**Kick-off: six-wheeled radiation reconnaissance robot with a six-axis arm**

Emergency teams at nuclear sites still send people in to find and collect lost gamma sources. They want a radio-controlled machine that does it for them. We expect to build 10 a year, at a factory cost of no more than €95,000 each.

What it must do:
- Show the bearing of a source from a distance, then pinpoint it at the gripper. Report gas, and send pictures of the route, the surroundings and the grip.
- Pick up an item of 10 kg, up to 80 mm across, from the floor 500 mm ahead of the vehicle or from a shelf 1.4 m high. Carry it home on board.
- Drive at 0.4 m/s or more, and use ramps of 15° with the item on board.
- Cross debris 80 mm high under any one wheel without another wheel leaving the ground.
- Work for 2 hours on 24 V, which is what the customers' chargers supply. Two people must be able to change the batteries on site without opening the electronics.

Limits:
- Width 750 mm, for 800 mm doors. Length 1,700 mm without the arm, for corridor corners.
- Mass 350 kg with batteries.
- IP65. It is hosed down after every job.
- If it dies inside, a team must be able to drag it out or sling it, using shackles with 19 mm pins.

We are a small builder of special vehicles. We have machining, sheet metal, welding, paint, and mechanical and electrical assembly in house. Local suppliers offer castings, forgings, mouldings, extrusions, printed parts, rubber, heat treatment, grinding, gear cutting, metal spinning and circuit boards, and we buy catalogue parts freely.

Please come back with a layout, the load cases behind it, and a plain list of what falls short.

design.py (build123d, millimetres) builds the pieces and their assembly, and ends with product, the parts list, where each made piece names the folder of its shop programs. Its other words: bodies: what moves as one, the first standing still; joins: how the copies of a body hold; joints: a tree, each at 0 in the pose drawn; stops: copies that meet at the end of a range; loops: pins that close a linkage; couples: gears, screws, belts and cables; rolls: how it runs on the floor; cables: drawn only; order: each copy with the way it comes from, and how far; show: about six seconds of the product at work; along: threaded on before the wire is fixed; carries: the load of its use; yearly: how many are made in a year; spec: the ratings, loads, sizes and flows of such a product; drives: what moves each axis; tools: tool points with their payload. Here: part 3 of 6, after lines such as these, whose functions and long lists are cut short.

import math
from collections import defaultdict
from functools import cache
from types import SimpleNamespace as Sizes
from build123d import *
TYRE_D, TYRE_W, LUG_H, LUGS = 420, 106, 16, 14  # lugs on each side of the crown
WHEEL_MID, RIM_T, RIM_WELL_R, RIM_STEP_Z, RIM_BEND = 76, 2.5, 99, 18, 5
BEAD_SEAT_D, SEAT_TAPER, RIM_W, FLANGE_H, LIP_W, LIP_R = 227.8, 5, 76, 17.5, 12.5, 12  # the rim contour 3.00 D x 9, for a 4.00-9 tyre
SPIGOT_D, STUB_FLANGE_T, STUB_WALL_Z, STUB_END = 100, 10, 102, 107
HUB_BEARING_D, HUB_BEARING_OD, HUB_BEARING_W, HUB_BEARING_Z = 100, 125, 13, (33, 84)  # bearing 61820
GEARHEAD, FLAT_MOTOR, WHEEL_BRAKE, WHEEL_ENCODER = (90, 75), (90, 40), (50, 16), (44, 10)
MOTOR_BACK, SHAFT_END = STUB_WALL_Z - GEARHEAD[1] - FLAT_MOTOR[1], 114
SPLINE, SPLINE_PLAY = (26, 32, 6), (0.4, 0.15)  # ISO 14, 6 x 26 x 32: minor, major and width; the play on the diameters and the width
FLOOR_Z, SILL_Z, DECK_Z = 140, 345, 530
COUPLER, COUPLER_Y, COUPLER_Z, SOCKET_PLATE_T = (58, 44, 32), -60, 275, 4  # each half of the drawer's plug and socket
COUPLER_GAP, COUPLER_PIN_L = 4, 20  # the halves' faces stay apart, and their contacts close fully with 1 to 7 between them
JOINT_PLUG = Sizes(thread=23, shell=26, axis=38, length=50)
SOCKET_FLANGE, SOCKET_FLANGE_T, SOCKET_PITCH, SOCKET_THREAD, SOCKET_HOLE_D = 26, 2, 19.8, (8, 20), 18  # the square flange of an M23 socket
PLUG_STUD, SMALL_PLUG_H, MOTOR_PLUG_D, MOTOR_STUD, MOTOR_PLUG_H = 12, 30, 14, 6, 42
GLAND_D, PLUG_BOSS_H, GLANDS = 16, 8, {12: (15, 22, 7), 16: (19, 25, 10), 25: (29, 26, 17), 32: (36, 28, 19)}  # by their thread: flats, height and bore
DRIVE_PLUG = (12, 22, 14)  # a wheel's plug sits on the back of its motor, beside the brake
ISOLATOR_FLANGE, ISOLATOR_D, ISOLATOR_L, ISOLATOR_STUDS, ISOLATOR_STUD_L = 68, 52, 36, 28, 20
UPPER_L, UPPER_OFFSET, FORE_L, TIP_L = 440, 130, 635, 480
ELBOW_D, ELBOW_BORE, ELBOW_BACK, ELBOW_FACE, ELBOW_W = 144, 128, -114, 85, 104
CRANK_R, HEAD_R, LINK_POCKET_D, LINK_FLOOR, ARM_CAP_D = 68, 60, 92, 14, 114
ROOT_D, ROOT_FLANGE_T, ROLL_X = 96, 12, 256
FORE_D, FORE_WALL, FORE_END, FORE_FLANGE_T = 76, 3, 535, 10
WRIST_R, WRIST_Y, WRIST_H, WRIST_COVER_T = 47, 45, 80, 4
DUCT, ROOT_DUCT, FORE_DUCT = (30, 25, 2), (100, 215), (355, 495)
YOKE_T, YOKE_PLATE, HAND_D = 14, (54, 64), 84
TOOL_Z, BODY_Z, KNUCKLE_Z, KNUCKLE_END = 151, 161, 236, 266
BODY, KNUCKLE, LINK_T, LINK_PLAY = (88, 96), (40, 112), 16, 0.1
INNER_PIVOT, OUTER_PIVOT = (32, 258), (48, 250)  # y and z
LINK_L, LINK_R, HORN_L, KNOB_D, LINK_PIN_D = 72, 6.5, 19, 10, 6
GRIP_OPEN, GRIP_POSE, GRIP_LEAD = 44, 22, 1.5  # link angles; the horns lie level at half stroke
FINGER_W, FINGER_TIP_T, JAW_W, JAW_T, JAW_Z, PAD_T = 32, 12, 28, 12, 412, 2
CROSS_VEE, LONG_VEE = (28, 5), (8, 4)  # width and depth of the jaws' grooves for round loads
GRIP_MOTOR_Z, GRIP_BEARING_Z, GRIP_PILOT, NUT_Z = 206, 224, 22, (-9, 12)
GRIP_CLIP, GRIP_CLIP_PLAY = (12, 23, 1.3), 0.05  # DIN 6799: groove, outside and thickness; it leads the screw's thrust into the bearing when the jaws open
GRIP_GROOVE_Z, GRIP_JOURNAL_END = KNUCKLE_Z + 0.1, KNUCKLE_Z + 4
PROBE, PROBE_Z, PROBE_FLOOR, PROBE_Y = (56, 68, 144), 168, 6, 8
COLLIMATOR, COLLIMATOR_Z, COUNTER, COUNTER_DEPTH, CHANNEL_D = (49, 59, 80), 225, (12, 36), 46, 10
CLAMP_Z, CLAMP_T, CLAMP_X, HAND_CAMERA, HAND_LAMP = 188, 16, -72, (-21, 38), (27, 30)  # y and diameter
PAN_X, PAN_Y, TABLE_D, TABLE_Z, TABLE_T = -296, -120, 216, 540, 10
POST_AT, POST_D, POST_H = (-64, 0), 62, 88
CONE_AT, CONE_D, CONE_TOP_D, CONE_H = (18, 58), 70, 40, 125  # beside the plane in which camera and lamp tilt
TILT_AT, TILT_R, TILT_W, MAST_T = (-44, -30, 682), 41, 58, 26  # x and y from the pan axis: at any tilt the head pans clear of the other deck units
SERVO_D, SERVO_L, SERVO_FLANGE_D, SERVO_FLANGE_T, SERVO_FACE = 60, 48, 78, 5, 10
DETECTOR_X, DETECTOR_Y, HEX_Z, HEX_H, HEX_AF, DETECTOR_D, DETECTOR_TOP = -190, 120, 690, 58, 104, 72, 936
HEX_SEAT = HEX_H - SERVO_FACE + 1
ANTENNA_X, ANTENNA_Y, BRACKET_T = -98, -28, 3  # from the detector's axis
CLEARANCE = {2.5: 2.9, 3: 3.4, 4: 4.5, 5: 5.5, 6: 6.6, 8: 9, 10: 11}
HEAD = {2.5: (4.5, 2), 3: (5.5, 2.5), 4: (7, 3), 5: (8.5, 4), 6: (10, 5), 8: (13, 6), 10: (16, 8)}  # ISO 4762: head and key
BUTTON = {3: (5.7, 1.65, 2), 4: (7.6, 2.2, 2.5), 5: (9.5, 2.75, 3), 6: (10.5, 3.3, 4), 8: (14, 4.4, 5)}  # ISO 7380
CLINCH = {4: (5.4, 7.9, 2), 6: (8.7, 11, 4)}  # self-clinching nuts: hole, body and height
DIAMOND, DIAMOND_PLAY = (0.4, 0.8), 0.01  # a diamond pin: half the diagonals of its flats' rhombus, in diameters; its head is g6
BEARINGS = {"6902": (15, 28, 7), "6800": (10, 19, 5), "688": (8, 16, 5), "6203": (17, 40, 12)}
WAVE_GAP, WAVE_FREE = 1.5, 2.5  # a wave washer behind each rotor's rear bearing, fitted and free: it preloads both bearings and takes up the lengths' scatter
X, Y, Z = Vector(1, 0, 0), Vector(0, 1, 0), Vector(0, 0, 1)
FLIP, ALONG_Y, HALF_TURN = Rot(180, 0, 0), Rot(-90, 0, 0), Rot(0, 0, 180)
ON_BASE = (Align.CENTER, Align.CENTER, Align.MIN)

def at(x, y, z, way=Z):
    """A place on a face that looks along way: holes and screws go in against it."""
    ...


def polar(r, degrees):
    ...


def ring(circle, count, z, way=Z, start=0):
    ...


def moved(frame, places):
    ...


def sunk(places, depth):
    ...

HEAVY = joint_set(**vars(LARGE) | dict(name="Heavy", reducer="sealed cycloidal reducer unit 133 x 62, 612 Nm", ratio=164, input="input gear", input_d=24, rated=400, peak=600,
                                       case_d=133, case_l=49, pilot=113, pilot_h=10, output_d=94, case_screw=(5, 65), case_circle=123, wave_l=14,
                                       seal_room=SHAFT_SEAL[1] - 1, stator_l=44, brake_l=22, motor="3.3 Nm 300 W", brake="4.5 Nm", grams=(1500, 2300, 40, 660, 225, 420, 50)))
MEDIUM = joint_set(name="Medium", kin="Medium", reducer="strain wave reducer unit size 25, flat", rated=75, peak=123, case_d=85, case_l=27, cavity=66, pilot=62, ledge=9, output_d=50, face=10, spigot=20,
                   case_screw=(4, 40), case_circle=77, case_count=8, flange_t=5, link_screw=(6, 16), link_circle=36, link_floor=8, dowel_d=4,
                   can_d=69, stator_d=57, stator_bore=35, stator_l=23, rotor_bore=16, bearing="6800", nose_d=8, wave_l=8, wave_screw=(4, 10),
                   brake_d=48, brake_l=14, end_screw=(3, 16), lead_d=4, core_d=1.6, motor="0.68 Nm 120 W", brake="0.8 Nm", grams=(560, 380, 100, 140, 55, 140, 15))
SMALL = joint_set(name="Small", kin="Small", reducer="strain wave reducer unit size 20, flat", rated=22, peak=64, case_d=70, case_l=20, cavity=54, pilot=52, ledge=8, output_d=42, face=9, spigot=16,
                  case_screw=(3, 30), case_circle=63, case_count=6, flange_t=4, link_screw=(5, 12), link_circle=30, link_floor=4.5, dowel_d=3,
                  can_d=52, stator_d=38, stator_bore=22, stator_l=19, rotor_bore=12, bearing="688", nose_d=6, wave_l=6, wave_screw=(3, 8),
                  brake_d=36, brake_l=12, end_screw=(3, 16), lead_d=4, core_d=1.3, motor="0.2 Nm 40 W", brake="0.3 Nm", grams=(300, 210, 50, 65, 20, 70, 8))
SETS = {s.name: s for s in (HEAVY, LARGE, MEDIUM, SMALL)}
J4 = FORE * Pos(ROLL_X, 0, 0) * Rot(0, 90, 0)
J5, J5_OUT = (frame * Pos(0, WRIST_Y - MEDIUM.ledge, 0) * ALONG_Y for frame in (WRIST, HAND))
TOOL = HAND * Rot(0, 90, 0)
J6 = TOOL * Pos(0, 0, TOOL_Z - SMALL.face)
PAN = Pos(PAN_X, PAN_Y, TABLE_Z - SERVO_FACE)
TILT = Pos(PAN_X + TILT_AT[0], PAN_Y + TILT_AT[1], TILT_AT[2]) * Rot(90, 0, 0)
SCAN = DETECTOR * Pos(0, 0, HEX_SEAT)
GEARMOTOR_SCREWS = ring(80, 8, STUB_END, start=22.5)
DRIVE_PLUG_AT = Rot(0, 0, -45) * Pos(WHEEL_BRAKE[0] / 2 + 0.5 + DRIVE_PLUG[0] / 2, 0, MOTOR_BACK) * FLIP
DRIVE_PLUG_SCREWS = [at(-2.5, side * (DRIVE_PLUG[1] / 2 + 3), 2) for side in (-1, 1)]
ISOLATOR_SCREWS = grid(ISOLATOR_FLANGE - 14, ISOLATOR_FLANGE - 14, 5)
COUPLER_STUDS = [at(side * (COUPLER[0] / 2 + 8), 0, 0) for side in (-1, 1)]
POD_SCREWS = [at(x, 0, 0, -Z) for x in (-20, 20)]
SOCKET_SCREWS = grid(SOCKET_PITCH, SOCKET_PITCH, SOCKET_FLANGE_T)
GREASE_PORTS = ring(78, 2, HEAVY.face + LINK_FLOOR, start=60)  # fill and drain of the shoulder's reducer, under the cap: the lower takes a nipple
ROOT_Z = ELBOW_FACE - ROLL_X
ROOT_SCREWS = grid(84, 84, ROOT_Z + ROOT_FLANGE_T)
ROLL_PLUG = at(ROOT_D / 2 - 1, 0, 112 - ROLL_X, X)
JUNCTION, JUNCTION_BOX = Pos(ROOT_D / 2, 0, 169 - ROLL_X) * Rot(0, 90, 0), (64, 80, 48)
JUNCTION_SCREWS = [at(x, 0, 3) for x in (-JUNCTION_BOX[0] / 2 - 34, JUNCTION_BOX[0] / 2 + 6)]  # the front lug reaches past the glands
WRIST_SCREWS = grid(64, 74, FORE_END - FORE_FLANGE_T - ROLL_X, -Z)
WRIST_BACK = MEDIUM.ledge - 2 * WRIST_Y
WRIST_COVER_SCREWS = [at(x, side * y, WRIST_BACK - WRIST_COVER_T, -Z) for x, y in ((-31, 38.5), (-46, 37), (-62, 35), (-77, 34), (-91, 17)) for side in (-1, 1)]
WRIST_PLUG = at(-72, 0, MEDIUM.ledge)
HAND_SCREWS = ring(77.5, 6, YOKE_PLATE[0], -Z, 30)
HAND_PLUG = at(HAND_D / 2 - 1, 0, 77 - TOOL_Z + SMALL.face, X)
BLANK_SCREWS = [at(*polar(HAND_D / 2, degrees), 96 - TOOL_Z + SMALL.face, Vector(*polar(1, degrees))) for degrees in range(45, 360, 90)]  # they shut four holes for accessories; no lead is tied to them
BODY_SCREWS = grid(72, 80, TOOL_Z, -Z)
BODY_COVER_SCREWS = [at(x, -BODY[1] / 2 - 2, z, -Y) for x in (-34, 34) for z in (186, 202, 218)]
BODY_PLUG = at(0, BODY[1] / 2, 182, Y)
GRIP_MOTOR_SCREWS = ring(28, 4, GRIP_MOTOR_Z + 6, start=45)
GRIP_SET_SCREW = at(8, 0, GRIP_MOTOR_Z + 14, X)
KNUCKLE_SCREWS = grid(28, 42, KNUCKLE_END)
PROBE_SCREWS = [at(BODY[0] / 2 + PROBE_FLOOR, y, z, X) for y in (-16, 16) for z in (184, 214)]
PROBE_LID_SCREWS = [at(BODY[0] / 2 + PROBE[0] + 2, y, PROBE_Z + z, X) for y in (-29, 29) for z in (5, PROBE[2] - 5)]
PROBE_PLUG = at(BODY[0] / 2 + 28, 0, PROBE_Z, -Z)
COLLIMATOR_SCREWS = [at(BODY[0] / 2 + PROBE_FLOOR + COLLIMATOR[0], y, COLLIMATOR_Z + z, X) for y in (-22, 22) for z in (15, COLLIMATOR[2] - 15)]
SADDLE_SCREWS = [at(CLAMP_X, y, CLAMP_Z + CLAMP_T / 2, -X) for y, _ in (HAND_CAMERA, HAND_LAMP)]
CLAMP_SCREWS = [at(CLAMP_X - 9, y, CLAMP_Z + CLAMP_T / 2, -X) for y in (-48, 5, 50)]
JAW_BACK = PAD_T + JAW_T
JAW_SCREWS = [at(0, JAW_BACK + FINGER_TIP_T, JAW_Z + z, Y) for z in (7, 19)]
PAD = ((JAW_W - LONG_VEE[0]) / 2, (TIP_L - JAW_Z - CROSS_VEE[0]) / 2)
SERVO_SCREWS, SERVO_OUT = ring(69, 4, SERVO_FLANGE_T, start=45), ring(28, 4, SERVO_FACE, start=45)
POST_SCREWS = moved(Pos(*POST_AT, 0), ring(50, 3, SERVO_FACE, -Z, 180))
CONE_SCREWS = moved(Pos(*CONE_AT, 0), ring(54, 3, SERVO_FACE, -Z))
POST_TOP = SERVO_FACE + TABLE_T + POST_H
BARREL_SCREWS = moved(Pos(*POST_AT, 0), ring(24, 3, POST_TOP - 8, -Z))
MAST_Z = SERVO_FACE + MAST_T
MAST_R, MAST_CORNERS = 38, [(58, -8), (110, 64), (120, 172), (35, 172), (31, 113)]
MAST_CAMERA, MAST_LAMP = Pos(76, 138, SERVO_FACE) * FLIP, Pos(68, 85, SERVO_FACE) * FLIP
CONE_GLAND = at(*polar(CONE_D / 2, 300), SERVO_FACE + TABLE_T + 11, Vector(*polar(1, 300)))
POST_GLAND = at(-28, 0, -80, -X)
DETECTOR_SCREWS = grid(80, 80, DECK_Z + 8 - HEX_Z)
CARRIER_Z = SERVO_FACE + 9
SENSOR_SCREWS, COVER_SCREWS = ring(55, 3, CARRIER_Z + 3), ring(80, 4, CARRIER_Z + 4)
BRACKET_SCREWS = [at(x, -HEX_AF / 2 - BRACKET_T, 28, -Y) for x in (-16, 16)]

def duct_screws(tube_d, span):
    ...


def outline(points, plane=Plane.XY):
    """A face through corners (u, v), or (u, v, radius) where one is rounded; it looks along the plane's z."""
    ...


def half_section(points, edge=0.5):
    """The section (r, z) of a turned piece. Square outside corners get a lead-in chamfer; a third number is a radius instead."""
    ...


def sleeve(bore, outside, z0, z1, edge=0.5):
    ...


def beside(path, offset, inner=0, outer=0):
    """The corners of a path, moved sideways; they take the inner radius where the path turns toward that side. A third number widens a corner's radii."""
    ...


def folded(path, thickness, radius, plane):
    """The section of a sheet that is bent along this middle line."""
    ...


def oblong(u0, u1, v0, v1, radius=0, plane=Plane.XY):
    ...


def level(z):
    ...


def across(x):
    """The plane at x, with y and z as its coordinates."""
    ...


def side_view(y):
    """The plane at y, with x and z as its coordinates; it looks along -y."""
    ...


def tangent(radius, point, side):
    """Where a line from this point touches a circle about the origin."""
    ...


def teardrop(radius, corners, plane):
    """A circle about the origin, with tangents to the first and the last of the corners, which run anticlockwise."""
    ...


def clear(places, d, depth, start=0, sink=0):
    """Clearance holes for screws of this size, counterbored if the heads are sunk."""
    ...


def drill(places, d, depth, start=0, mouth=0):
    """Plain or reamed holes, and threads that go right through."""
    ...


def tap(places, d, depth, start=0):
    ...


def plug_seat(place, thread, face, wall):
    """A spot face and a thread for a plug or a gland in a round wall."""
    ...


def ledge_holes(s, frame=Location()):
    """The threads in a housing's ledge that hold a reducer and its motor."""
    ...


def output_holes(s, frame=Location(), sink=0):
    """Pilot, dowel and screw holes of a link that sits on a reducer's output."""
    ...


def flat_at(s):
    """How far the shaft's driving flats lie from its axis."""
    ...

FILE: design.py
def make_forearm_root():
    s, r, flange = MEDIUM, ROOT_D / 2, ROOT_Z + ROOT_FLANGE_T
    with BuildPart() as part:
        revolve(half_section([(s.pilot / 2, s.ledge), (r - 3, s.ledge), (r, s.ledge - 3), (r, ROOT_Z), (45.95, ROOT_Z), (45.95, ROOT_Z - 4), (s.case_d / 2 + 1, ROOT_Z - 4),
                              (s.case_d / 2 + 1, 0), (s.pilot / 2, 0)]), Axis.Z)
        extrude(oblong(-ELBOW_W / 2, ELBOW_W / 2, -ELBOW_W / 2, ELBOW_W / 2, 8, level(ROOT_Z)), ROOT_FLANGE_T)
        drill([at(0, 0, flange)], s.case_d + 2, ROOT_FLANGE_T)
        ledge_holes(s)
        clear(ROOT_SCREWS, 8, ROOT_FLANGE_T)
        plug_seat(ROLL_PLUG, MOTOR_PLUG_D, MOTOR_PLUG_D + 4, 8)
        drill(duct_screws(ROOT_D, ROOT_DUCT), 3, 6, DUCT[2])
        drill(moved(JUNCTION, JUNCTION_SCREWS), 4, 6, 3)
    return part.part


def make_duct(tube_d, span):
    width, height, wall = DUCT
    y, plane = -tube_d / 2, level(span[0] - ROLL_X)
    with BuildPart() as part:
        extrude(oblong(-width / 2, width / 2, y - height, y, 2 * wall, plane), span[1] - span[0])
        extrude(oblong(wall - width / 2, width / 2 - wall, y - height + wall, y - wall, wall, plane), span[1] - span[0], mode=Mode.SUBTRACT)
        clear(duct_screws(tube_d, span), 3, wall)
        drill(duct_screws(tube_d, span), 6.5, wall, wall - height)  # for the screws and their key
    return part.part


ROLL_FLANGE_Z = MEDIUM.face + 12
FORE_TUBE_END = FORE_END - FORE_FLANGE_T - ROLL_X


def make_roll_flange():
    s, spigot = MEDIUM, FORE_D / 2 - FORE_WALL - 0.2
    with BuildPart() as part:
        revolve(half_section([(s.spigot / 2, s.face), (FORE_D / 2, s.face), (FORE_D / 2, ROLL_FLANGE_Z), (spigot, ROLL_FLANGE_Z), (spigot, ROLL_FLANGE_Z + 8), (spigot - 4, ROLL_FLANGE_Z + 8),
                              (spigot - 4, s.face + s.link_floor), (s.spigot / 2, s.face + s.link_floor)]), Axis.Z)
        output_holes(s)
    return part.part


def make_forearm_tube():
    with BuildPart() as part:
        revolve(sleeve(FORE_D - 2 * FORE_WALL, FORE_D, ROLL_FLANGE_Z, FORE_TUBE_END, 0), Axis.Z)
        drill(duct_screws(FORE_D, FORE_DUCT), 3, FORE_WALL + 1, DUCT[2])
    return part.part


def make_wrist_flange():
    top = FORE_TUBE_END + FORE_FLANGE_T
    with BuildPart() as part:
        extrude(oblong(-WRIST_H / 2, WRIST_H / 2, -WRIST_Y, WRIST_Y, 6, level(FORE_TUBE_END)), FORE_FLANGE_T)
        with Locations((0, 0, FORE_TUBE_END - 6)):
            Cylinder(FORE_D / 2 - FORE_WALL - 0.2, 6, align=ON_BASE)
        drill([at(0, 0, top)], 58, FORE_FLANGE_T + 6)
        drill([at(0, 0, top)], 62, 4, mouth=0.5)
        clear(WRIST_SCREWS, 6, FORE_FLANGE_T)
    return part.part


def wrist_outline(z):
    back = FORE_END - FORE_L
    return teardrop(WRIST_R, [(back, WRIST_H / 2), (back, -WRIST_H / 2)], level(z))


def make_wrist_housing():
    s, frame = MEDIUM, J5.inverse() * J4
    with BuildPart() as part:
        extrude(wrist_outline(WRIST_BACK), 2 * WRIST_Y, dir=Z)
        with Locations(frame * at(0, 0, FORE_END - ROLL_X, -Z)):
            Cylinder(30.95, 3, align=ON_BASE)
        drill([at(0, 0, 0)], s.case_d + 1, -WRIST_BACK)
        extrude(oblong(-84, 0, -26, 26, 11), WRIST_BACK, mode=Mode.SUBTRACT)  # wiring room
        drill([at(0, 0, s.ledge)], s.pilot, s.ledge, mouth=0.5)
        ledge_holes(s)
        drill([frame * at(0, 0, FORE_END - ROLL_X - 3, -Z)], 28, 22)
        tap(moved(frame, WRIST_SCREWS), 6, 12, FORE_FLANGE_T)
        tap(WRIST_COVER_SCREWS, 3, 7, WRIST_COVER_T)
        drill([WRIST_PLUG], MOTOR_PLUG_D, s.ledge)
    return part.part


def make_wrist_cover():
    top = WRIST_BACK - WRIST_COVER_T
    with BuildPart() as part:
        extrude(wrist_outline(top), WRIST_COVER_T, dir=Z)
        revolve(half_section([(0, top), (30, top, 0), (30, top - 8), (0, top - 8)], 1), Axis.Z)
        drill([at(0, 0, WRIST_BACK)], 54, 9.5)
        clear(WRIST_COVER_SCREWS, 3, WRIST_COVER_T)
    return part.part


def make_wrist_yoke():
    y, r, (z0, z1) = WRIST_Y + MEDIUM.face - MEDIUM.ledge, HAND_D / 2, YOKE_PLATE
    with BuildPart() as part:
        extrude(teardrop(r, [(r, z1), (-r, z1)], side_view(y)), YOKE_T, dir=Y)
        extrude(teardrop(r, [(r, y), (-r, y)], level(z0)), z1 - z0, dir=Z)
        output_holes(MEDIUM, TOOL.inverse() * J5_OUT, sink=YOKE_T - MEDIUM.link_floor)
        clear(HAND_SCREWS, 3, z1 - z0)
        with Locations((0, 0, z1)):
            Cylinder(SMALL.case_d / 2 + 0.45, 1.5, align=ON_BASE)
        drill([at(0, 0, z1 + 1.5)], 64, 4)
    return part.part


def make_hand_housing():
    s, top = SMALL, YOKE_PLATE[1] - TOOL_Z + SMALL.face
    with BuildPart() as part:
        revolve(half_section([(s.pilot / 2, s.ledge), (HAND_D / 2 - 2, s.ledge), (HAND_D / 2, s.ledge - 2), (HAND_D / 2, top), (s.case_d / 2 + 0.5, top), (s.case_d / 2 + 0.5, 0), (s.pilot / 2, 0)]), Axis.Z)
        ledge_holes(s)
        tap(moved(J6.inverse() * TOOL, HAND_SCREWS), 3, 8, YOKE_PLATE[1] - YOKE_PLATE[0])
        plug_seat(HAND_PLUG, MOTOR_PLUG_D, MOTOR_PLUG_D + 4, 9)
        drill(BLANK_SCREWS, 3, 8)
    return part.part


# Gripper

def body_outline(z):
    return oblong(-BODY[0] / 2, BODY[0] / 2, -BODY[1] / 2, BODY[1] / 2, 5, level(z))


def make_tool_plate():
    with BuildPart() as part:
        extrude(body_outline(TOOL_Z), BODY_Z - TOOL_Z)
        output_holes(SMALL, TOOL.inverse() * J6, sink=BODY_Z - TOOL_Z - SMALL.link_floor)
        clear(BODY_SCREWS, 5, BODY_Z - TOOL_Z, sink=5.5)
    return part.part

def make_gripper_body():
    with BuildPart() as part:
        extrude(body_outline(BODY_Z), KNUCKLE_Z - BODY_Z)
        extrude(oblong(-31, 31, -38, 38, 9, level(BODY_Z)), GRIP_MOTOR_Z - BODY_Z, mode=Mode.SUBTRACT)
        extrude(oblong(-24, 24, BODY_Z + 12, GRIP_MOTOR_Z - 2, 7, side_view(-BODY[1] / 2)), -12, mode=Mode.SUBTRACT)  # window to the terminals
        drill([at(0, 0, KNUCKLE_Z)], GRIP_PILOT, KNUCKLE_Z - GRIP_MOTOR_Z)
        drill([at(0, 0, KNUCKLE_Z)], 35, KNUCKLE_Z - GRIP_MOTOR_Z - 6)
        drill([at(0, 0, KNUCKLE_Z)], BEARINGS["6203"][1], KNUCKLE_Z - GRIP_BEARING_Z, mouth=0.5)
        clear(GRIP_MOTOR_SCREWS, 3, 6)
        tap(BODY_SCREWS, 5, 13, BODY_Z - TOOL_Z)
        tap(KNUCKLE_SCREWS, 5, 13, KNUCKLE_END - KNUCKLE_Z)
        tap(BODY_COVER_SCREWS, 3, 7, 2)
        tap(PROBE_SCREWS, 5, 8, PROBE_FLOOR)
        tap(SADDLE_SCREWS, 4, 8, -CLAMP_X - BODY[0] / 2)
        drill([BODY_PLUG], 12, 11)
        drill([GRIP_SET_SCREW], 5, BODY[0] / 2, GRIP_SET_SCREW.position.X - BODY[0] / 2)  # the set screw's way in, under the probe's housing
    return part.part


def make_gripper_cover():
    with BuildPart() as part:
        extrude(oblong(-39, 39, BODY_Z + 5, KNUCKLE_Z - 6, 4, side_view(-BODY[1] / 2)), 2)
        clear(BODY_COVER_SCREWS, 3, 2)
    return part.part


def make_knuckle():
    x, y = KNUCKLE[0] / 2, KNUCKLE[1] / 2
    with BuildPart() as part:
        extrude(outline([(-y, KNUCKLE_Z), (y, KNUCKLE_Z), (y, KNUCKLE_END - 12), (y - 14, KNUCKLE_END), (14 - y, KNUCKLE_END), (-y, KNUCKLE_END - 12)], across(-x)), 2 * x)
        extrude(oblong(-LINK_T / 2 - LINK_PLAY, LINK_T / 2 + LINK_PLAY, -y, y, 0, level(KNUCKLE_Z + 4)), KNUCKLE_END - KNUCKLE_Z, mode=Mode.SUBTRACT)
        drill([at(0, 0, KNUCKLE_Z, -Z)], GRIP_CLIP[1] + 3, 4)  # clears the screw's clip
        drill([at(0, 0, KNUCKLE_Z, -Z)], 32, 1)  # clears the bearing's inner ring
        clear(KNUCKLE_SCREWS, 5, KNUCKLE_END - KNUCKLE_Z, sink=5.5)
        drill([at(x, side * u, v, X) for side in (-1, 1) for u, v in (INNER_PIVOT, OUTER_PIVOT)], LINK_PIN_D, 2 * x)
    return part.part


GRIP_SCREW_END, GRIP_JOURNAL_D = INNER_PIVOT[1] + 20, BEARINGS["6203"][0] + 0.01


def make_grip_screw():
    top, journal, neck = GRIP_MOTOR_Z + 9, GRIP_JOURNAL_D / 2, GRIP_JOURNAL_END
    with BuildPart() as part:  # M10, which locks itself; screw, horns and pins run in molybdenum grease
        revolve(half_section([(3, top), (10.5, top), (10.5, GRIP_BEARING_Z), (journal, GRIP_BEARING_Z), (journal, neck), (3.9, neck), (3.9, neck + 3), (5, neck + 4), (5, GRIP_SCREW_END - 1),
                              (4, GRIP_SCREW_END), (0, GRIP_SCREW_END), (0, top + 14), (3, top + 14)]), Axis.Z)
        revolve(sleeve(GRIP_CLIP[0], 2 * journal + 1, GRIP_GROOVE_Z, GRIP_GROOVE_Z + GRIP_CLIP[2] + 2 * GRIP_CLIP_PLAY, 0), Axis.Z, mode=Mode.SUBTRACT)
        drill([GRIP_SET_SCREW], 4, 9.5, -2.5)
    return part.part


def make_grip_nut():
    jaw = KNOB_D / 2 + 0.05
    half = [(16, NUT_Z[0]), (16, -jaw), (7, -jaw, 3.5), (7, jaw, 3.5), (16, jaw), (16, NUT_Z[1])]
    with BuildPart() as part:  # its two slots work the cranks' horns; the thicker lips close the fingers
        extrude(outline(half + [(-u, v, *r) for u, v, *r in half[::-1]], Plane.YZ), LINK_T / 2, both=True)
        drill([at(0, 0, NUT_Z[1])], 10, NUT_Z[1] - NUT_Z[0])
    return part.part


def make_finger_link(horn):
    """Drawn about its upper pin, hanging along +y."""
    with BuildPart() as part:
        with BuildSketch():
            with Locations((0, LINK_L / 2)):
                SlotCenterToCenter(LINK_L, 2 * LINK_R, rotation=90)
            if horn:
                with Locations(Rot(0, 0, 180 + GRIP_OPEN / 2)):
                    Rectangle(HORN_L, 6, align=(Align.MIN, Align.CENTER))
                with Locations(polar(HORN_L, 180 + GRIP_OPEN / 2)):
                    Circle(KNOB_D / 2)
        extrude(amount=LINK_T / 2, both=True)
        if horn:
            roots = [e for e in part.edges().filter_by(Axis.Z) if e.center().X < 0 and e.center().Y < LINK_R and e.center().length < HORN_L]
            fillet(roots, 2.2)
        drill([at(0, y, LINK_T / 2) for y in (0, LINK_L)], LINK_PIN_D, LINK_T)
    return part.part


FINGER_PINS = [(u, v + LINK_L) for u, v in (INNER_PIVOT, OUTER_PIVOT)]


def make_finger():
    (y0, z0), (y1, z1), end, back = *FINGER_PINS, JAW_Z + 28, JAW_BACK + FINGER_TIP_T
    side = [(y0 - 8, z0 - 4, 5), (y1 - 4, z1 - 8, 5), (y1 + 8, z1 - 8, 5), (y1 + 8, z0 + 8, 10), (back, JAW_Z, 9), (back, end, 3), (JAW_BACK, end), (JAW_BACK, JAW_Z - 14), (y0 - 8, z0 + 24, 9)]
    with BuildPart() as part:  # drawn shut
        extrude(outline(side, Plane.YZ), FINGER_W / 2, both=True)
        extrude(oblong(-LINK_T / 2 - LINK_PLAY, LINK_T / 2 + LINK_PLAY, z1 - 20, z0 + 12, 4.5, side_view(y1 + 10)), y1, mode=Mode.SUBTRACT)
        drill([at(FINGER_W / 2, y, z, X) for y, z in FINGER_PINS], LINK_PIN_D, FINGER_W)
        clear(JAW_SCREWS, 5, FINGER_TIP_T, sink=5.5)
    return part.part


def make_jaw():
    middle, (width, depth) = (JAW_Z + TIP_L) / 2, CROSS_VEE
    face = [(PAD_T, TIP_L), (PAD_T, middle + width / 2), (PAD_T + depth, middle, 6), (PAD_T, middle - width / 2), (PAD_T, JAW_Z)]
    with BuildPart() as part:  # a vee across and a vee along it seat round loads; the four lands between them carry the pads
        extrude(outline([*face, (JAW_BACK, JAW_Z), (JAW_BACK, TIP_L, 5)], Plane.YZ), JAW_W / 2, both=True)
        extrude(outline([(-LONG_VEE[0] / 2, PAD_T), (LONG_VEE[0] / 2, PAD_T), (0, PAD_T + LONG_VEE[1])], level(JAW_Z)), TIP_L - JAW_Z, mode=Mode.SUBTRACT)
        drill(JAW_SCREWS, 5, JAW_T, FINGER_TIP_T)
    return part.part


def make_jaw_pad():
    with BuildPart() as part:  # oil-resistant rubber, 70 Shore A
        extrude(oblong(-PAD[0] / 2, PAD[0] / 2, -PAD[1] / 2, PAD[1] / 2, 1), PAD_T)
    return part.part


def make_probe_housing():
    x, y = BODY[0] / 2, PROBE[1] / 2
    with BuildPart() as part:
        extrude(oblong(-y, y, PROBE_Z, PROBE_Z + PROBE[2], 4, across(x)), PROBE[0])
        extrude(oblong(4 - y, y - 4, PROBE_Z + 6, PROBE_Z + PROBE[2] - 6, 13, across(x + PROBE_FLOOR)), PROBE[0], mode=Mode.SUBTRACT)
        clear(PROBE_SCREWS, 5, PROBE_FLOOR)
        drill(COLLIMATOR_SCREWS, 4, PROBE_FLOOR, COLLIMATOR[0])
        tap(PROBE_LID_SCREWS, 3, 7, 2)
        drill([PROBE_PLUG], 12, 6)
    return part.part


def make_probe_lid():
    with BuildPart() as part:
        extrude(oblong(-PROBE[1] / 2, PROBE[1] / 2, PROBE_Z, PROBE_Z + PROBE[2], 4, across(BODY[0] / 2 + PROBE[0])), 2)
        clear(PROBE_LID_SCREWS, 3, 2)
    return part.part


SENSOR_SEATS = [at(BODY[0] / 2 + PROBE_FLOOR + COLLIMATOR[0] / 2, side * PROBE_Y, COLLIMATOR_Z, -Z) for side in (-1, 1)]
COLLIMATOR_SINK = 4.5


def clamp_bores():
    for y, d in (HAND_CAMERA, HAND_LAMP):
        drill([at(CLAMP_X, y, CLAMP_Z + CLAMP_T)], d, CLAMP_T)


def make_camera_saddle():
    with BuildPart() as part:
        extrude(oblong(CLAMP_X + 0.5, -BODY[0] / 2, -55, 55, 0, level(CLAMP_Z)), CLAMP_T)
        clamp_bores()
        clear(SADDLE_SCREWS, 4, -CLAMP_X - BODY[0] / 2, sink=24)
        tap(CLAMP_SCREWS, 4, 9, 9.5)
    return part.part


def make_camera_clamp():
    with BuildPart() as part:  # the 1 mm gap lets its screws squeeze camera and lamp
        with BuildSketch(level(CLAMP_Z)) as plan:
            with Locations((CLAMP_X - 0.5, 0)):
                Rectangle(8.5, 110, align=(Align.MAX, Align.CENTER))
            for y, d in (HAND_CAMERA, HAND_LAMP):
                with Locations((CLAMP_X, y)):
                    Circle(d / 2 + 3)
            with Locations((CLAMP_X - 0.5, 0)):
                Rectangle(40, 120, align=(Align.MIN, Align.CENTER), mode=Mode.SUBTRACT)
            fillet([v for v in plan.vertices() if abs(v.X - CLAMP_X + 9) < 0.1 and abs(v.Y) < 50], 2.2)
        extrude(amount=CLAMP_T)
        clamp_bores()
        clear(CLAMP_SCREWS, 4, 8.5)
    return part.part


# Deck units

def make_turntable():
    top = SERVO_FACE + TABLE_T
    with BuildPart() as part:
        revolve(half_section([(7, SERVO_FACE), (TABLE_D / 2, SERVO_FACE), (TABLE_D / 2, top - 2), (TABLE_D / 2 - 2, top), (7, top)]), Axis.Z)
        clear(sunk(SERVO_OUT, -TABLE_T), 4, TABLE_T, sink=4.5)
        clear(POST_SCREWS + CONE_SCREWS, 5, TABLE_T, sink=5.5)
    return part.part


POST = Pos(*POST_AT, 0)
CONE = Pos(*CONE_AT, 0)


def make_camera_post():
    foot, r = SERVO_FACE + TABLE_T, POST_D / 2
    with BuildPart() as part:
        revolve(half_section([(0, POST_TOP), (r - 4, POST_TOP), (r - 4, POST_TOP - 30), (r, POST_TOP - 34), (r, foot), (19, foot), (19, POST_TOP - 8), (0, POST_TOP - 8)]), Axis.Z)
        tap(moved(POST.inverse(), POST_SCREWS), 5, 13, TABLE_T)
        clear(moved(POST.inverse(), BARREL_SCREWS), 5, 8)
    return part.part


def make_tilt_barrel():
    frame = TILT.inverse() * PAN
    x, y = POST_AT[0] - TILT_AT[0], PAN.position.Z + POST_TOP - TILT_AT[2]
    with BuildPart() as part:
        extrude(teardrop(TILT_R, [(x - 24, y), (x + 27, y)], Plane.XY), TILT_W, dir=-Z)
        drill([at(0, 0, 0)], SERVO_D + 1, TILT_W - 6, mouth=0.5)
        drill([at(0, 0, 0)], 12, TILT_W)
        tap(SERVO_SCREWS, 4, 9, SERVO_FLANGE_T)
        tap(moved(frame, BARREL_SCREWS), 5, 9, 8)
    return part.part


def mast_corners(inset):
    run = [tangent(MAST_R, MAST_CORNERS[0], -1), *MAST_CORNERS, tangent(MAST_R, MAST_CORNERS[-1], 1)]
    return [(u, v) for u, v, _ in beside(run, inset)[1:-1]]


def mast_outline(inset, z):
    return teardrop(MAST_R - inset, [(u, v, 9) for u, v in mast_corners(inset)], level(z))


MAST_LID_SCREWS = [at(u, v, MAST_Z + 2) for u, v in [*mast_corners(7), *[polar(MAST_R - 6.5, degrees) for degrees in (150, 200, 250)]]]


def make_camera_mast():
    with BuildPart() as part:
        extrude(mast_outline(0, SERVO_FACE), MAST_T, dir=Z)
        extrude(mast_outline(13, SERVO_FACE + 5), MAST_T, dir=Z, mode=Mode.SUBTRACT)
        clear(sunk(SERVO_OUT, -5), 4, 5)
        drill([at(0, 0, SERVO_FACE + 5)], 12.5, 5)
        clear(moved(MAST_CAMERA, POD_SCREWS) + moved(MAST_LAMP, POD_SCREWS), 4, 5, -5)
        drill([MAST_CAMERA * FLIP], 12.5, 5, -5)
        tap(MAST_LID_SCREWS, 3, 7, 2)
    return part.part


def make_mast_lid():
    with BuildPart() as part:
        extrude(mast_outline(0, MAST_Z), 2, dir=Z)
        clear(MAST_LID_SCREWS, 3, 2)
    return part.part


CONE_TOP = SERVO_FACE + TABLE_T + CONE_H


def make_antenna_pedestal():
    foot = SERVO_FACE + TABLE_T
    with BuildPart() as part:
        revolve(half_section([(0, CONE_TOP), (CONE_TOP_D / 2, CONE_TOP), (CONE_D / 2, foot + 20), (CONE_D / 2, foot), (20, foot), (20, foot + 40), (13, CONE_TOP - 12), (0, CONE_TOP - 12)]), Axis.Z)
        drill([at(0, 0, CONE_TOP)], 12, 12)
        tap(moved(CONE.inverse(), CONE_SCREWS), 5, 13, TABLE_T)
        drill([CONE_GLAND], 12, 17)
    return part.part


def make_detector_post():
    foot = DECK_Z - HEX_Z
    with BuildPart() as part:
        revolve(half_section([(24, 0), (44, 0), (44, -34), (28, -50), (28, foot), (24, foot)]), Axis.Z)
        extrude(oblong(-50, 50, -50, 50, 10, level(foot)), 8)
        drill([at(0, 0, foot + 8)], 48, 8)
        clear(DETECTOR_SCREWS, 6, 8)
        tap(moved(Pos(0, 0, HEX_SEAT), SERVO_SCREWS), 4, 13, HEX_SEAT + SERVO_FLANGE_T)
        drill([POST_GLAND], 12, 6)
    return part.part


def make_detector_head():
    with BuildPart() as part:
        extrude(outline([(*polar(HEX_AF / math.sqrt(3), 60 * k), 4) for k in range(6)]), HEX_H)
        drill([at(0, 0, HEX_H)], SERVO_FLANGE_D + 2, HEX_H - HEX_SEAT, mouth=0.5)
        drill([at(0, 0, HEX_H)], SERVO_D + 1, HEX_H)
        clear(moved(Pos(0, 0, HEX_SEAT), SERVO_SCREWS), 4, HEX_SEAT, SERVO_FLANGE_T)
        tap(BRACKET_SCREWS, 5, 11, BRACKET_T)
    return part.part


def make_detector_carrier():
    with BuildPart() as part:
        revolve(sleeve(12, 88, SERVO_FACE, CARRIER_Z), Axis.Z)
        clear(sunk(SERVO_OUT, SERVO_FACE - CARRIER_Z), 4, CARRIER_Z - SERVO_FACE, sink=4.5)
        drill(SENSOR_SCREWS, 3, CARRIER_Z - SERVO_FACE, 3)
        drill(COVER_SCREWS, 3, CARRIER_Z - SERVO_FACE, 4)
    return part.part


def make_detector_cover():
    top, r = DETECTOR_TOP - SCAN.position.Z, DETECTOR_D / 2
    with BuildPart() as part:
        revolve(half_section([(0, top), (r - 1.5, top), (r, top - 1.5), (r, CARRIER_Z + 4), (44, CARRIER_Z + 4), (44, CARRIER_Z), (r - 3, CARRIER_Z), (r - 3, top - 4), (0, top - 4)]), Axis.Z)
        clear(COVER_SCREWS, 3, 4)
    return part.part


ANTENNA = at(ANTENNA_X, ANTENNA_Y, HEX_H)


def make_antenna_bracket():
    y, top = -HEX_AF / 2 - BRACKET_T / 2, HEX_H - BRACKET_T / 2
    rear, knee = ANTENNA_X - 24, HEX_H - 2 * BRACKET_T
    with BuildPart() as part:
        extrude(folded([(y, knee - 10), (y, top), (ANTENNA_Y + 18, top)], BRACKET_T, 3, across(rear)), 50)
        extrude(outline([(rear, knee), (rear, knee - 14), (-24, -42), (28, -42, 6), (28, knee - 4, 4), (rear + 50, knee - 4), (rear + 50, knee)], side_view(-HEX_AF / 2)), BRACKET_T)
        clear(BRACKET_SCREWS, 5, BRACKET_T)
        drill([ANTENNA], 16.5, BRACKET_T)
    return part.part


# Bought parts, drawn to their outside sizes

def hexagon(flats, z):
    return outline([polar(flats / math.sqrt(3), 60 * k) for k in range(6)], level(z))


def make_screw(standard, d, length):
    with BuildPart() as part:
        revolve(half_section([(0, 0), (d / 2, 0, 0), (d / 2, -length), (0, -length)], 0.12 * d), Axis.Z)
        if standard == "ISO4762":
            revolve(half_section([(0, 0), (HEAD[d][0] / 2, 0, 0), (HEAD[d][0] / 2, d), (0, d)], 0.08 * d), Axis.Z)
            extrude(hexagon(HEAD[d][1], d), -0.55 * d, mode=Mode.SUBTRACT)
        elif standard == "ISO7380":
            head, height, key = BUTTON[d]
            revolve(half_section([(0, 0), (head / 2, 0), (head / 2, 0.15 * height), (0.42 * head, 0.55 * height), (0.6 * key, height), (0, height)], 0), Axis.Z)
            extrude(hexagon(key, height), -0.6 * height, mode=Mode.SUBTRACT)
        elif standard == "ISO4017":
            extrude(hexagon(HEAD[d][0], 0), 0.66 * d)
        else:
            extrude(hexagon(d / 2, 0), -0.39 * length, mode=Mode.SUBTRACT)
    return part.part


def make_sleeve(bore, outside, z0, z1, edge=0.3):
    with BuildPart() as part:
        revolve(sleeve(bore, outside, z0, z1, edge), Axis.Z)
    return part.part


def make_diamond_pin(d, length, shank_d, shank):
    x, y = (d * share for share in DIAMOND)
    r, head, neck, edge = shank_d / 2, (d - DIAMOND_PLAY) / 2, shank_d / 2 - 0.3, d / 10
    with BuildPart() as part:  # a round shank and an undercut; four flats leave the head two lands, which bear along y only
        revolve(half_section([(0, 0), (r - edge, 0), (r, edge), (r, shank - 0.5), (neck, shank - 0.5), (neck, shank), (head, shank), (head, length - edge), (head - edge, length), (0, length)]), Axis.Z)
        with BuildSketch(level(shank)):
            Circle(d)
            Polygon((x, 0), (0, y), (-x, 0), (0, -y), align=None, mode=Mode.SUBTRACT)
        extrude(amount=length - shank, mode=Mode.SUBTRACT)
    return part.part


def make_bearing_ring(number, outer):
    bore, outside, width = BEARINGS[number]
    r, play, seat = (bore + 0.32 * (outside - bore)) / 2 + 0.2 * outer, 0.05 * (not outer), (outside if outer else bore) / 2
    z0, z1, depth = 0.4 * width - play, 0.6 * width + play, 0.6
    with BuildPart() as part:
        revolve(half_section([(r, 0), (r, z0, 0), (r - depth, z0, 0), (r - depth, z1, 0), (r, z1, 0), (r, width), (seat, width), (seat, 0)], 0.3), Axis.Z)
    return part.part


def make_nut(d, flats, height):
    with BuildPart() as part:
        extrude(hexagon(flats, 0), height)
        drill([at(0, 0, height)], d, height)
    return part.part


def make_locknut(d, outside, face, height):
    with BuildPart() as part:
        revolve(half_section([(d / 2, 0), (face / 2, 0), (outside / 2, 2), (outside / 2, height), (d / 2, height)]), Axis.Z)
        with PolarLocations(outside / 2, 4):
            Box(5, 6, height, align=ON_BASE, mode=Mode.SUBTRACT)
    return part.part


def make_lock_nut():
    with BuildPart() as part:  # M6, with a nylon insert
        extrude(hexagon(10, 0), 5.2)
        revolve(half_section([(0, 5.2), (4.7, 5.2), (4, 7), (0, 7)], 0), Axis.Z)
        drill([at(0, 0, 7)], 6, 7)
    return part.part


def make_clinch_nut(d):
    shank, body, height = CLINCH[d]
    with BuildPart() as part:
        revolve(half_section([(d / 2, -0.9), (shank / 2, -0.9), (shank / 2, 0), (body / 2, 0), (body / 2, height), (d / 2, height)], 0), Axis.Z)
    return part.part


def make_o_ring(bore, cord):
    with BuildPart() as part:
        Torus((bore + cord) / 2, cord / 2)
    return part.part


def make_link_pin(grip):
    r, end = (LINK_PIN_D - 0.04) / 2, -grip - 0.15
    with BuildPart() as part:  # groove for DIN 6799 size 5
        revolve(half_section([(0, 2), (4.5, 2), (4.5, 0), (r, 0), (r, end), (2.5, end), (2.5, end - 0.8), (r, end - 0.8), (r, end - 2.5), (0, end - 2.5)], 0.3), Axis.Z)
    return part.part


def make_clip(groove, outside, thickness, mouth):
    with BuildPart() as part:
        revolve(sleeve(groove, outside, 0, thickness, 0), Axis.Z)
        Box(outside, mouth, thickness, align=(Align.MIN, Align.CENTER, Align.MIN), mode=Mode.SUBTRACT)
    return part.part


def make_nipple(angled):
    """A grease nipple with a cone head, DIN 71412: straight, or with its head toward +x."""
    head = lambda z: half_section([(0, z), (2.3, z), (2.3, z + 2.5), (3.25, z + 4), (3.25, z + 5), (2, z + 7.5), (0, z + 7.5)], 0)
    with BuildPart() as part:
        revolve(sleeve(0, 6, -5.5, 0.5), Axis.Z)
        extrude(hexagon(9 if angled else 7, 0), 14 if angled else 3)
        if angled:
            revolve(at(0, 0, 10, X) * head(3), Axis((0, 0, 10), X))
        else:
            revolve(head(3), Axis.Z)
    return part.part


def make_wave_washer(number):
    outside, strip = BEARINGS[number][1] / 2 - 0.3, 0.2
    swing = (WAVE_GAP + 0.3 - strip) / 2
    edge = lambda r: Edge.make_spline([(*polar(r, 15 * k), (WAVE_GAP - strip) / 2 + swing * math.cos(math.radians(45 * k))) for k in range(24)], periodic=True)
    with BuildPart() as part:
        add(Solid.extrude(Face.make_surface_from_curves(edge(0.8 * outside), edge(outside)), Z * strip))
    return part.part


def make_gland(d):
    flats, height, bore = GLANDS[d]
    dome = 0.555 * flats
    with BuildPart() as part:
        revolve(half_section([(0, -8), (d / 2, -8), (d / 2, 5.5), (dome, 5.5), (dome, height - 6), (0.4 * flats, height), (0, height)], 0), Axis.Z)
        extrude(hexagon(flats, 0), 3.5)
        drill([at(0, 0, height)], bore, height + 8)
    return part.part


def plug_outlet(size):
    with Locations(at(0, 0, size.axis, Y)):
        Cylinder(size.shell / 2 - 2, size.length - 8, align=ON_BASE)
        Cylinder(size.shell / 3, size.length, align=ON_BASE)


def make_plug(size):
    """A keyed, angled socket with its plug: a locknut holds it in the wall, and the cable leaves along +y."""
    r, shell = size.thread / 2, size.shell / 2
    with BuildPart() as part:
        revolve(half_section([(0, -PLUG_STUD), (r, -PLUG_STUD), (r, 0), (shell + 1, 0), (shell + 1, 3), (shell - 1, 3), (shell - 1, size.axis + shell), (0, size.axis + shell)]), Axis.Z)
        plug_outlet(size)
        with Locations(at(0, shell + 6, size.axis, Y)):
            Cylinder(shell, 20, align=ON_BASE)
    return part.part


def make_flange_socket():
    r, half, (start, end) = JOINT_PLUG.thread / 2, SOCKET_FLANGE / 2, SOCKET_THREAD
    with BuildPart() as part:  # its contacts end inside the flange, so that the reducer passes it
        extrude(oblong(-half, half, -half, half, 3), SOCKET_FLANGE_T)
        revolve(half_section([(0, 1), (r - 1, 1), (r - 1, start), (r, start), (r, end), (0, end)]), Axis.Z)
        clear(SOCKET_SCREWS, 2.5, SOCKET_FLANGE_T)
    return part.part


def make_joint_plug():
    """Only its coupling nut turns; the cable leaves along +y."""
    r, shell, top, (start, end) = JOINT_PLUG.thread / 2, JOINT_PLUG.shell / 2, JOINT_PLUG.axis + JOINT_PLUG.shell / 2, SOCKET_THREAD
    with BuildPart() as part:
        revolve(half_section([(0, end), (r, end), (r, start), (shell, start), (shell, end + 5), (shell - 1, end + 5), (shell - 1, top), (0, top)]), Axis.Z)
        plug_outlet(JOINT_PLUG)
    return part.part


def make_motor_plug():
    r = MOTOR_PLUG_D / 2
    with BuildPart() as part:
        revolve(half_section([(0, -MOTOR_STUD), (r, -MOTOR_STUD), (r, 0), (r + 1.5, 0), (r + 1.5, 8), (9.5, 8), (9.5, 30), (5, MOTOR_PLUG_H), (0, MOTOR_PLUG_H)], 0), Axis.Z)
        extrude(hexagon(17, 1.5), 4)
    return part.part


def make_lead_connector(size):
    width, length, height = size
    with BuildPart() as part:  # the plug's half is the lower, and its latch lies on top
        extrude(oblong(-width / 2, width / 2, -length / 2, length / 2, 1), height)
        extrude(oblong(-width / 2, width / 2, length / 8, length / 2, 0, level(height)), -1.5, mode=Mode.SUBTRACT)
        extrude(oblong(-2, 2, 0, length / 3, 0, level(height)), -1.5)
    return part.part


def make_drive_plug():
    width, length, height = DRIVE_PLUG
    with BuildPart() as part:  # its leads leave sideways
        extrude(oblong(-width / 2, width / 2, -length / 2, length / 2, 2), height)
        extrude(oblong(-width / 2, 1, -length / 2 - 6, length / 2 + 6, 2), 2)
        clear(DRIVE_PLUG_SCREWS, 2.5, 2)
    return part.part


def make_small_plug():
    with BuildPart() as part:
        revolve(half_section([(0, -8), (6, -8), (6, 3.5), (7, 3.5), (7, 20), (4.5, SMALL_PLUG_H), (0, SMALL_PLUG_H)], 0), Axis.Z)
        extrude(hexagon(15, 0), 3.5)
    return part.part


def make_plunger():
    """Its pin stands out until the knob is pulled."""
    with BuildPart() as part:
        revolve(half_section([(0, -25), (4, -25), (4, -15), (GLAND_D / 2, -15), (GLAND_D / 2, 0), (6, 0), (6, 12), (14, 16), (14, 26, 4), (0, 26)]), Axis.Z)
        extrude(hexagon(19, 0), 6)
    return part.part


def make_coupler(plug):
    """One half of the drawer's connector. The plug's two pins have tapered tips, which find the floating socket."""
    width, height, depth = COUPLER
    pins = [at(side * 14, 0, depth) for side in (-1, 1)]
    with BuildPart() as part:
        extrude(oblong(-width / 2, width / 2, -height / 2, height / 2, 5), depth)
        extrude(oblong(-width / 2 - 16, width / 2 + 16, -10, 10, 4), 4)
        clear(sunk(COUPLER_STUDS, -4), 6, 4)
        if plug:
            with Locations(*pins):
                Cylinder(5, COUPLER_PIN_L, align=ON_BASE)
            with Locations(*sunk(pins, -COUPLER_PIN_L)):
                Cone(5, 2, 6, align=ON_BASE)
        else:
            drill(pins, 10.2, COUPLER_PIN_L + 7, mouth=2)
    return part.part


def make_panel_switch(head):
    knob = {"mushroom": [(9, 6), (9, 14), (20, 14), (20, 20), (12, 25), (0, 25)], "key": [(0, 6)], "button": [(11, 6), (11, 8), (0, 8)]}[head]
    with BuildPart() as part:
        revolve(half_section([(0, -42), (10, -42), (10, -14), (11, -14), (11, 0), (15, 0), (15, 6), *knob]), Axis.Z)
        if head == "key":
            extrude(oblong(-11, 11, -2, 2, 1.5, level(6)), 20)
    return part.part


ISOLATOR_POLES = [at(side * ISOLATOR_STUDS / 2, 0, -ISOLATOR_L, -Z) for side in (-1, 1)]


def make_isolator():
    half = ISOLATOR_FLANGE / 2
    with BuildPart() as part:  # two M10 studs with their nuts stand on its back
        extrude(oblong(-half, half, -half, half, 7), 5)
        revolve(half_section([(0, -ISOLATOR_L), (ISOLATOR_D / 2, -ISOLATOR_L), (ISOLATOR_D / 2, 10), (0, 10)], 1), Axis.Z)
        extrude(oblong(-6, 6, -24, 24, 5, level(10)), 16)
        extrude([pole * hexagon(16, 0) for pole in ISOLATOR_POLES], 12)
        with Locations(*ISOLATOR_POLES):
            Cylinder(5, ISOLATOR_STUD_L, align=ON_BASE)
        clear(ISOLATOR_SCREWS, 4, 5)
    return part.part


def make_wall_fitting(d, length=14):
    """A capped socket or a vent, with its thread through the wall."""
    with BuildPart() as part:
        revolve(half_section([(0, -length), (d / 2, -length), (d / 2, 0), (d / 2 + 3, 0), (d / 2 + 3, d / 2), (0, d / 2)]), Axis.Z)
    return part.part


def make_buffer(d, height):
    with BuildPart() as part:
        revolve(half_section([(0, -8), (3, -8), (3, 0), (d / 2, 0), (d / 2, height), (0, height)]), Axis.Z)
    return part.part


def make_grommet(hole, wall):
    r, lip = hole / 2, hole / 2 + min(1.5, hole / 16)
    with BuildPart() as part:
        revolve(half_section([(r - 3, 1.5), (lip, 1.5), (lip, 0), (r, 0), (r, -wall), (lip, -wall), (lip, -wall - 1.5), (r - 3, -wall - 1.5)], 0.4), Axis.Z)
    return part.part


def make_tyre():
    r, half, seat, flange = TYRE_D / 2 - LUG_H, TYRE_W / 2, BEAD_SEAT_D / 2 - 0.2, RIM_W / 2
    mirrored = lambda points: [(u, -v, *radius) for u, v, *radius in points[::-1]]
    skin = [(seat - 1.4, flange - 16), (seat, flange, RIM_BEND + 0.5), (seat + 10, flange, LIP_R), (156, half + 2, 22), (r - 3, half - 11, 14)]
    air = [(seat + 14, flange - 11), (157, half - 7, 16), (r - 10, half - 18, 10)]
    tread = [(TYRE_D / 2 - 10, half - 4), (r - 30, half - 4)]
    bar = [(20, -5), (2, -5), (-20, 22), (-38, half), (-18, half), (-2, 24)]
    with BuildPart() as part:
        extrude([outline(mirrored(bar) if k % 2 else bar, Plane(Rot(0, 0, 180 * k / LUGS) * across(r - 40).location)) for k in range(2 * LUGS)], 60)
        revolve(outline([(TYRE_D / 2 + 6.75, 0, 118), *tread, *mirrored(tread)], Plane.XZ), Axis.Z, mode=Mode.INTERSECT)
        revolve(outline([*skin, (r + 2, 0, 120), *mirrored(skin)], Plane.XZ), Axis.Z)
        revolve(outline([(100, skin[0][1] + 1), (seat - 1, skin[0][1] + 1), *air, *mirrored(air), (seat - 1, -skin[0][1] - 1), (100, -skin[0][1] - 1)], Plane.XZ), Axis.Z, mode=Mode.SUBTRACT)
    return part.part


def make_valve():
    with BuildPart() as part:
        revolve(half_section([(0, -4.5), (6, -4.5), (6, -RIM_T), (4.35, -RIM_T), (4.35, 0), (6, 0), (5, 8), (5, 17), (0, 17)], 0), Axis.Z)
    return part.part


def output_collar(play):
    """The gearmotor's shaft where its own bearing holds it."""
    neck, collar, z = SPLINE[1] / 2 + 1.5 + play, 22 + play, STUB_WALL_Z
    return half_section([(0, z), (neck, z), (neck, z - 2 + play), (collar, z - 2 + play), (collar, z - 8 - play), (0, z - 8 - play)], 0)


def make_gearmotor_case():
    z = STUB_WALL_Z
    with BuildPart() as part:
        for d, length in (GEARHEAD, FLAT_MOTOR, WHEEL_BRAKE, WHEEL_ENCODER):
            revolve(sleeve(0, d, z - length, z), Axis.Z)
            z -= length
        revolve(output_collar(0.1), Axis.Z, mode=Mode.SUBTRACT)
        drill(moved(DRIVE_PLUG_AT, DRIVE_PLUG_SCREWS), 2.5, 5, 2)  # beside its keyed socket
        drill(GEARMOTOR_SCREWS, 5, 12, STUB_END - STUB_WALL_Z)
    return part.part


def make_gearmotor_output():
    minor, major, width = SPLINE
    with BuildPart() as part:
        with BuildSketch(level(STUB_WALL_Z)):
            with PolarLocations(0, 3, angular_range=180):
                Rectangle(major, width)
            Circle(major / 2, mode=Mode.INTERSECT)
            Circle(minor / 2)
        extrude(amount=SHAFT_END - STUB_WALL_Z)
        revolve(output_collar(0), Axis.Z)
    return part.part

def make_hub_bearing_ring(outer):
    bore, outside, width, ring_t = HUB_BEARING_D / 2, HUB_BEARING_OD / 2, HUB_BEARING_W, 4
    land = bore + ring_t
    if outer:
        half = [(outside, 0), (outside - ring_t, 0, 0), (outside - ring_t, 0.5), (land + 0.1, 0.5, 0), (land + 0.1, 4.55), (land - 0.9, 4.55, 0)]
    else:
        half = [(bore, 0), (land, 0, 0), (land, 4.5, 0), (land - 1, 4.5)]
    with BuildPart() as part:
        revolve(half_section(half + [(u, width - v, *radius) for u, v, *radius in half[::-1]], 1), Axis.Z)
    return part.part


def make_lip_seal(shaft, outside, width):
    with BuildPart() as part:
        revolve(half_section([(shaft / 2 + 1, 0), (outside / 2, 0), (outside / 2, width), (shaft / 2 + 1, width), (shaft / 2 - 0.1, width / 2)], 0.4), Axis.Z)
    return part.part


def wave_room(s):
    """The floor of the flexspline's cup, or of the carrier's bore: its inner and its outer face."""
    inner = s.wave_z + s.wave_screw[0] + 1
    return inner, inner + 2


def make_reducer_case(size):
    s = SETS[size]
    step, bearing = wave_room(s)[1] + 0.3, s.output_d / 2 + 0.1
    with BuildPart() as part:  # ring gear and the outer ring of the output bearing
        revolve(half_section([(s.cavity / 2, s.case_z), (s.case_d / 2, s.case_z), (s.case_d / 2, 0), (s.pilot / 2 - 0.02, 0), (s.pilot / 2 - 0.02, s.pilot_h), (bearing, s.pilot_h), (bearing, step),
                              (s.cavity / 2, step)]), Axis.Z)
        clear(s.case_screws, s.case_screw[0], s.case_l, s.flange_t)
    return part.part


def link_thread(s):
    return s.link_screw[1] - s.link_floor + 2


def make_reducer_output(size):
    s = SETS[size]
    (inner, outer), cup, bore, spigot = wave_room(s), s.cavity / 2 - 0.3, s.input_d / 2 + 0.2, s.spigot / 2 - 0.02
    with BuildPart() as part:  # flexspline or carrier, and output flange
        revolve(half_section([(0, s.face + 3), (spigot, s.face + 3), (spigot, s.face), (s.output_d / 2, s.face), (s.output_d / 2, outer), (cup, outer), (cup, s.case_z + 3), (bore, s.case_z + 3),
                              (bore, inner), (0, inner)]), Axis.Z)
        drill(s.link_screws, s.link_screw[0], link_thread(s), s.link_floor)
        drill(s.dowels, s.dowel_d, s.dowel_in)
        if s is HEAVY:  # the carrier is open from its face to the gears
            drill(GREASE_PORTS, 8, s.face - s.case_z, LINK_FLOOR)
    return part.part


def flatted_bore(s, z0, z1):
    """A bore that fits the rotor shaft's nose and its flat."""
    with BuildSketch(level(z0)) as bore:
        Circle(s.nose_d / 2 + 0.01)
        with Locations((flat_at(s) + 0.02, 0)):
            Rectangle(s.nose_d, s.nose_d, align=(Align.MIN, Align.CENTER), mode=Mode.SUBTRACT)
    extrude(bore.sketch, z1 - z0, mode=Mode.SUBTRACT)


def make_reducer_input(size):
    s = SETS[size]
    with BuildPart() as part:
        revolve(sleeve(CLEARANCE[s.wave_screw[0]], s.input_d, s.case_z + 4.3, s.wave_z), Axis.Z)
        flatted_bore(s, s.case_z + 4, s.nose_z)
    return part.part


def make_brake(size):
    s = SETS[size]
    room = s.disc_r + 0.5
    with BuildPart() as part:
        revolve(half_section([(s.nose_d / 2 + 1, s.shield_z), (s.can_d / 2, s.shield_z), (s.can_d / 2, s.shield_z - 3), (s.brake_d / 2, s.shield_z - 3), (s.brake_d / 2, s.brake_z), (3, s.brake_z),
                              (3, s.shield_z - 9.5), (s.nose_d / 2 + 1, s.shield_z - 9.5), (s.nose_d / 2 + 1, s.shield_z - 6.2), (room, s.shield_z - 6.2), (room, s.shield_z - 1.8),
                              (s.nose_d / 2 + 1, s.shield_z - 1.8)], 0.3), Axis.Z)
        clear(s.end_screws, s.end_screw[0], 3)
        drill([at(s.lead_r, 0, s.shield_z)], s.lead_d, s.brake_l)
        drill(s.encoder_screws, 2.5, 5, 2)
    return part.part


def make_brake_disc(size):
    s = SETS[size]
    with BuildPart() as part:
        revolve(sleeve(0, 2 * s.disc_r, s.shield_z - 6, s.shield_z - 2, 0.3), Axis.Z)
        flatted_bore(s, s.shield_z - 6, s.shield_z - 2)
    return part.part


def make_encoder():
    with BuildPart() as part:
        extrude(oblong(-10, 10, -16, 16, 6), -2)
        revolve(sleeve(0, 20, -9, -1), Axis.Z)
        drill([at(0, 0, 0)], 5, 7.5)
        drill([at(0, 0, -2.8)], 16, 4.4)
        clear(ring(26, 2, 0, start=90), 2.5, 2)
    return part.part


def make_grip_motor():
    pilot = (GRIP_PILOT - 0.04) / 2
    with BuildPart() as part:
        revolve(half_section([(0, GRIP_MOTOR_Z - 44), (18, GRIP_MOTOR_Z - 44), (18, GRIP_MOTOR_Z), (pilot, GRIP_MOTOR_Z), (pilot, GRIP_MOTOR_Z + 2), (3.05, GRIP_MOTOR_Z + 2), (3.05, GRIP_MOTOR_Z - 8),
                              (0, GRIP_MOTOR_Z - 8)]), Axis.Z)
        drill(GRIP_MOTOR_SCREWS, 3, 6, 6)
    return part.part


def make_grip_motor_shaft():
    with BuildPart() as part:
        revolve(sleeve(0, 5.98, GRIP_MOTOR_Z - 7.9, GRIP_MOTOR_Z + 21, 0.3), Axis.Z)
        extrude(oblong(2, 4, -3, 3, 0, level(GRIP_MOTOR_Z + 10)), 11, mode=Mode.SUBTRACT)
    return part.part
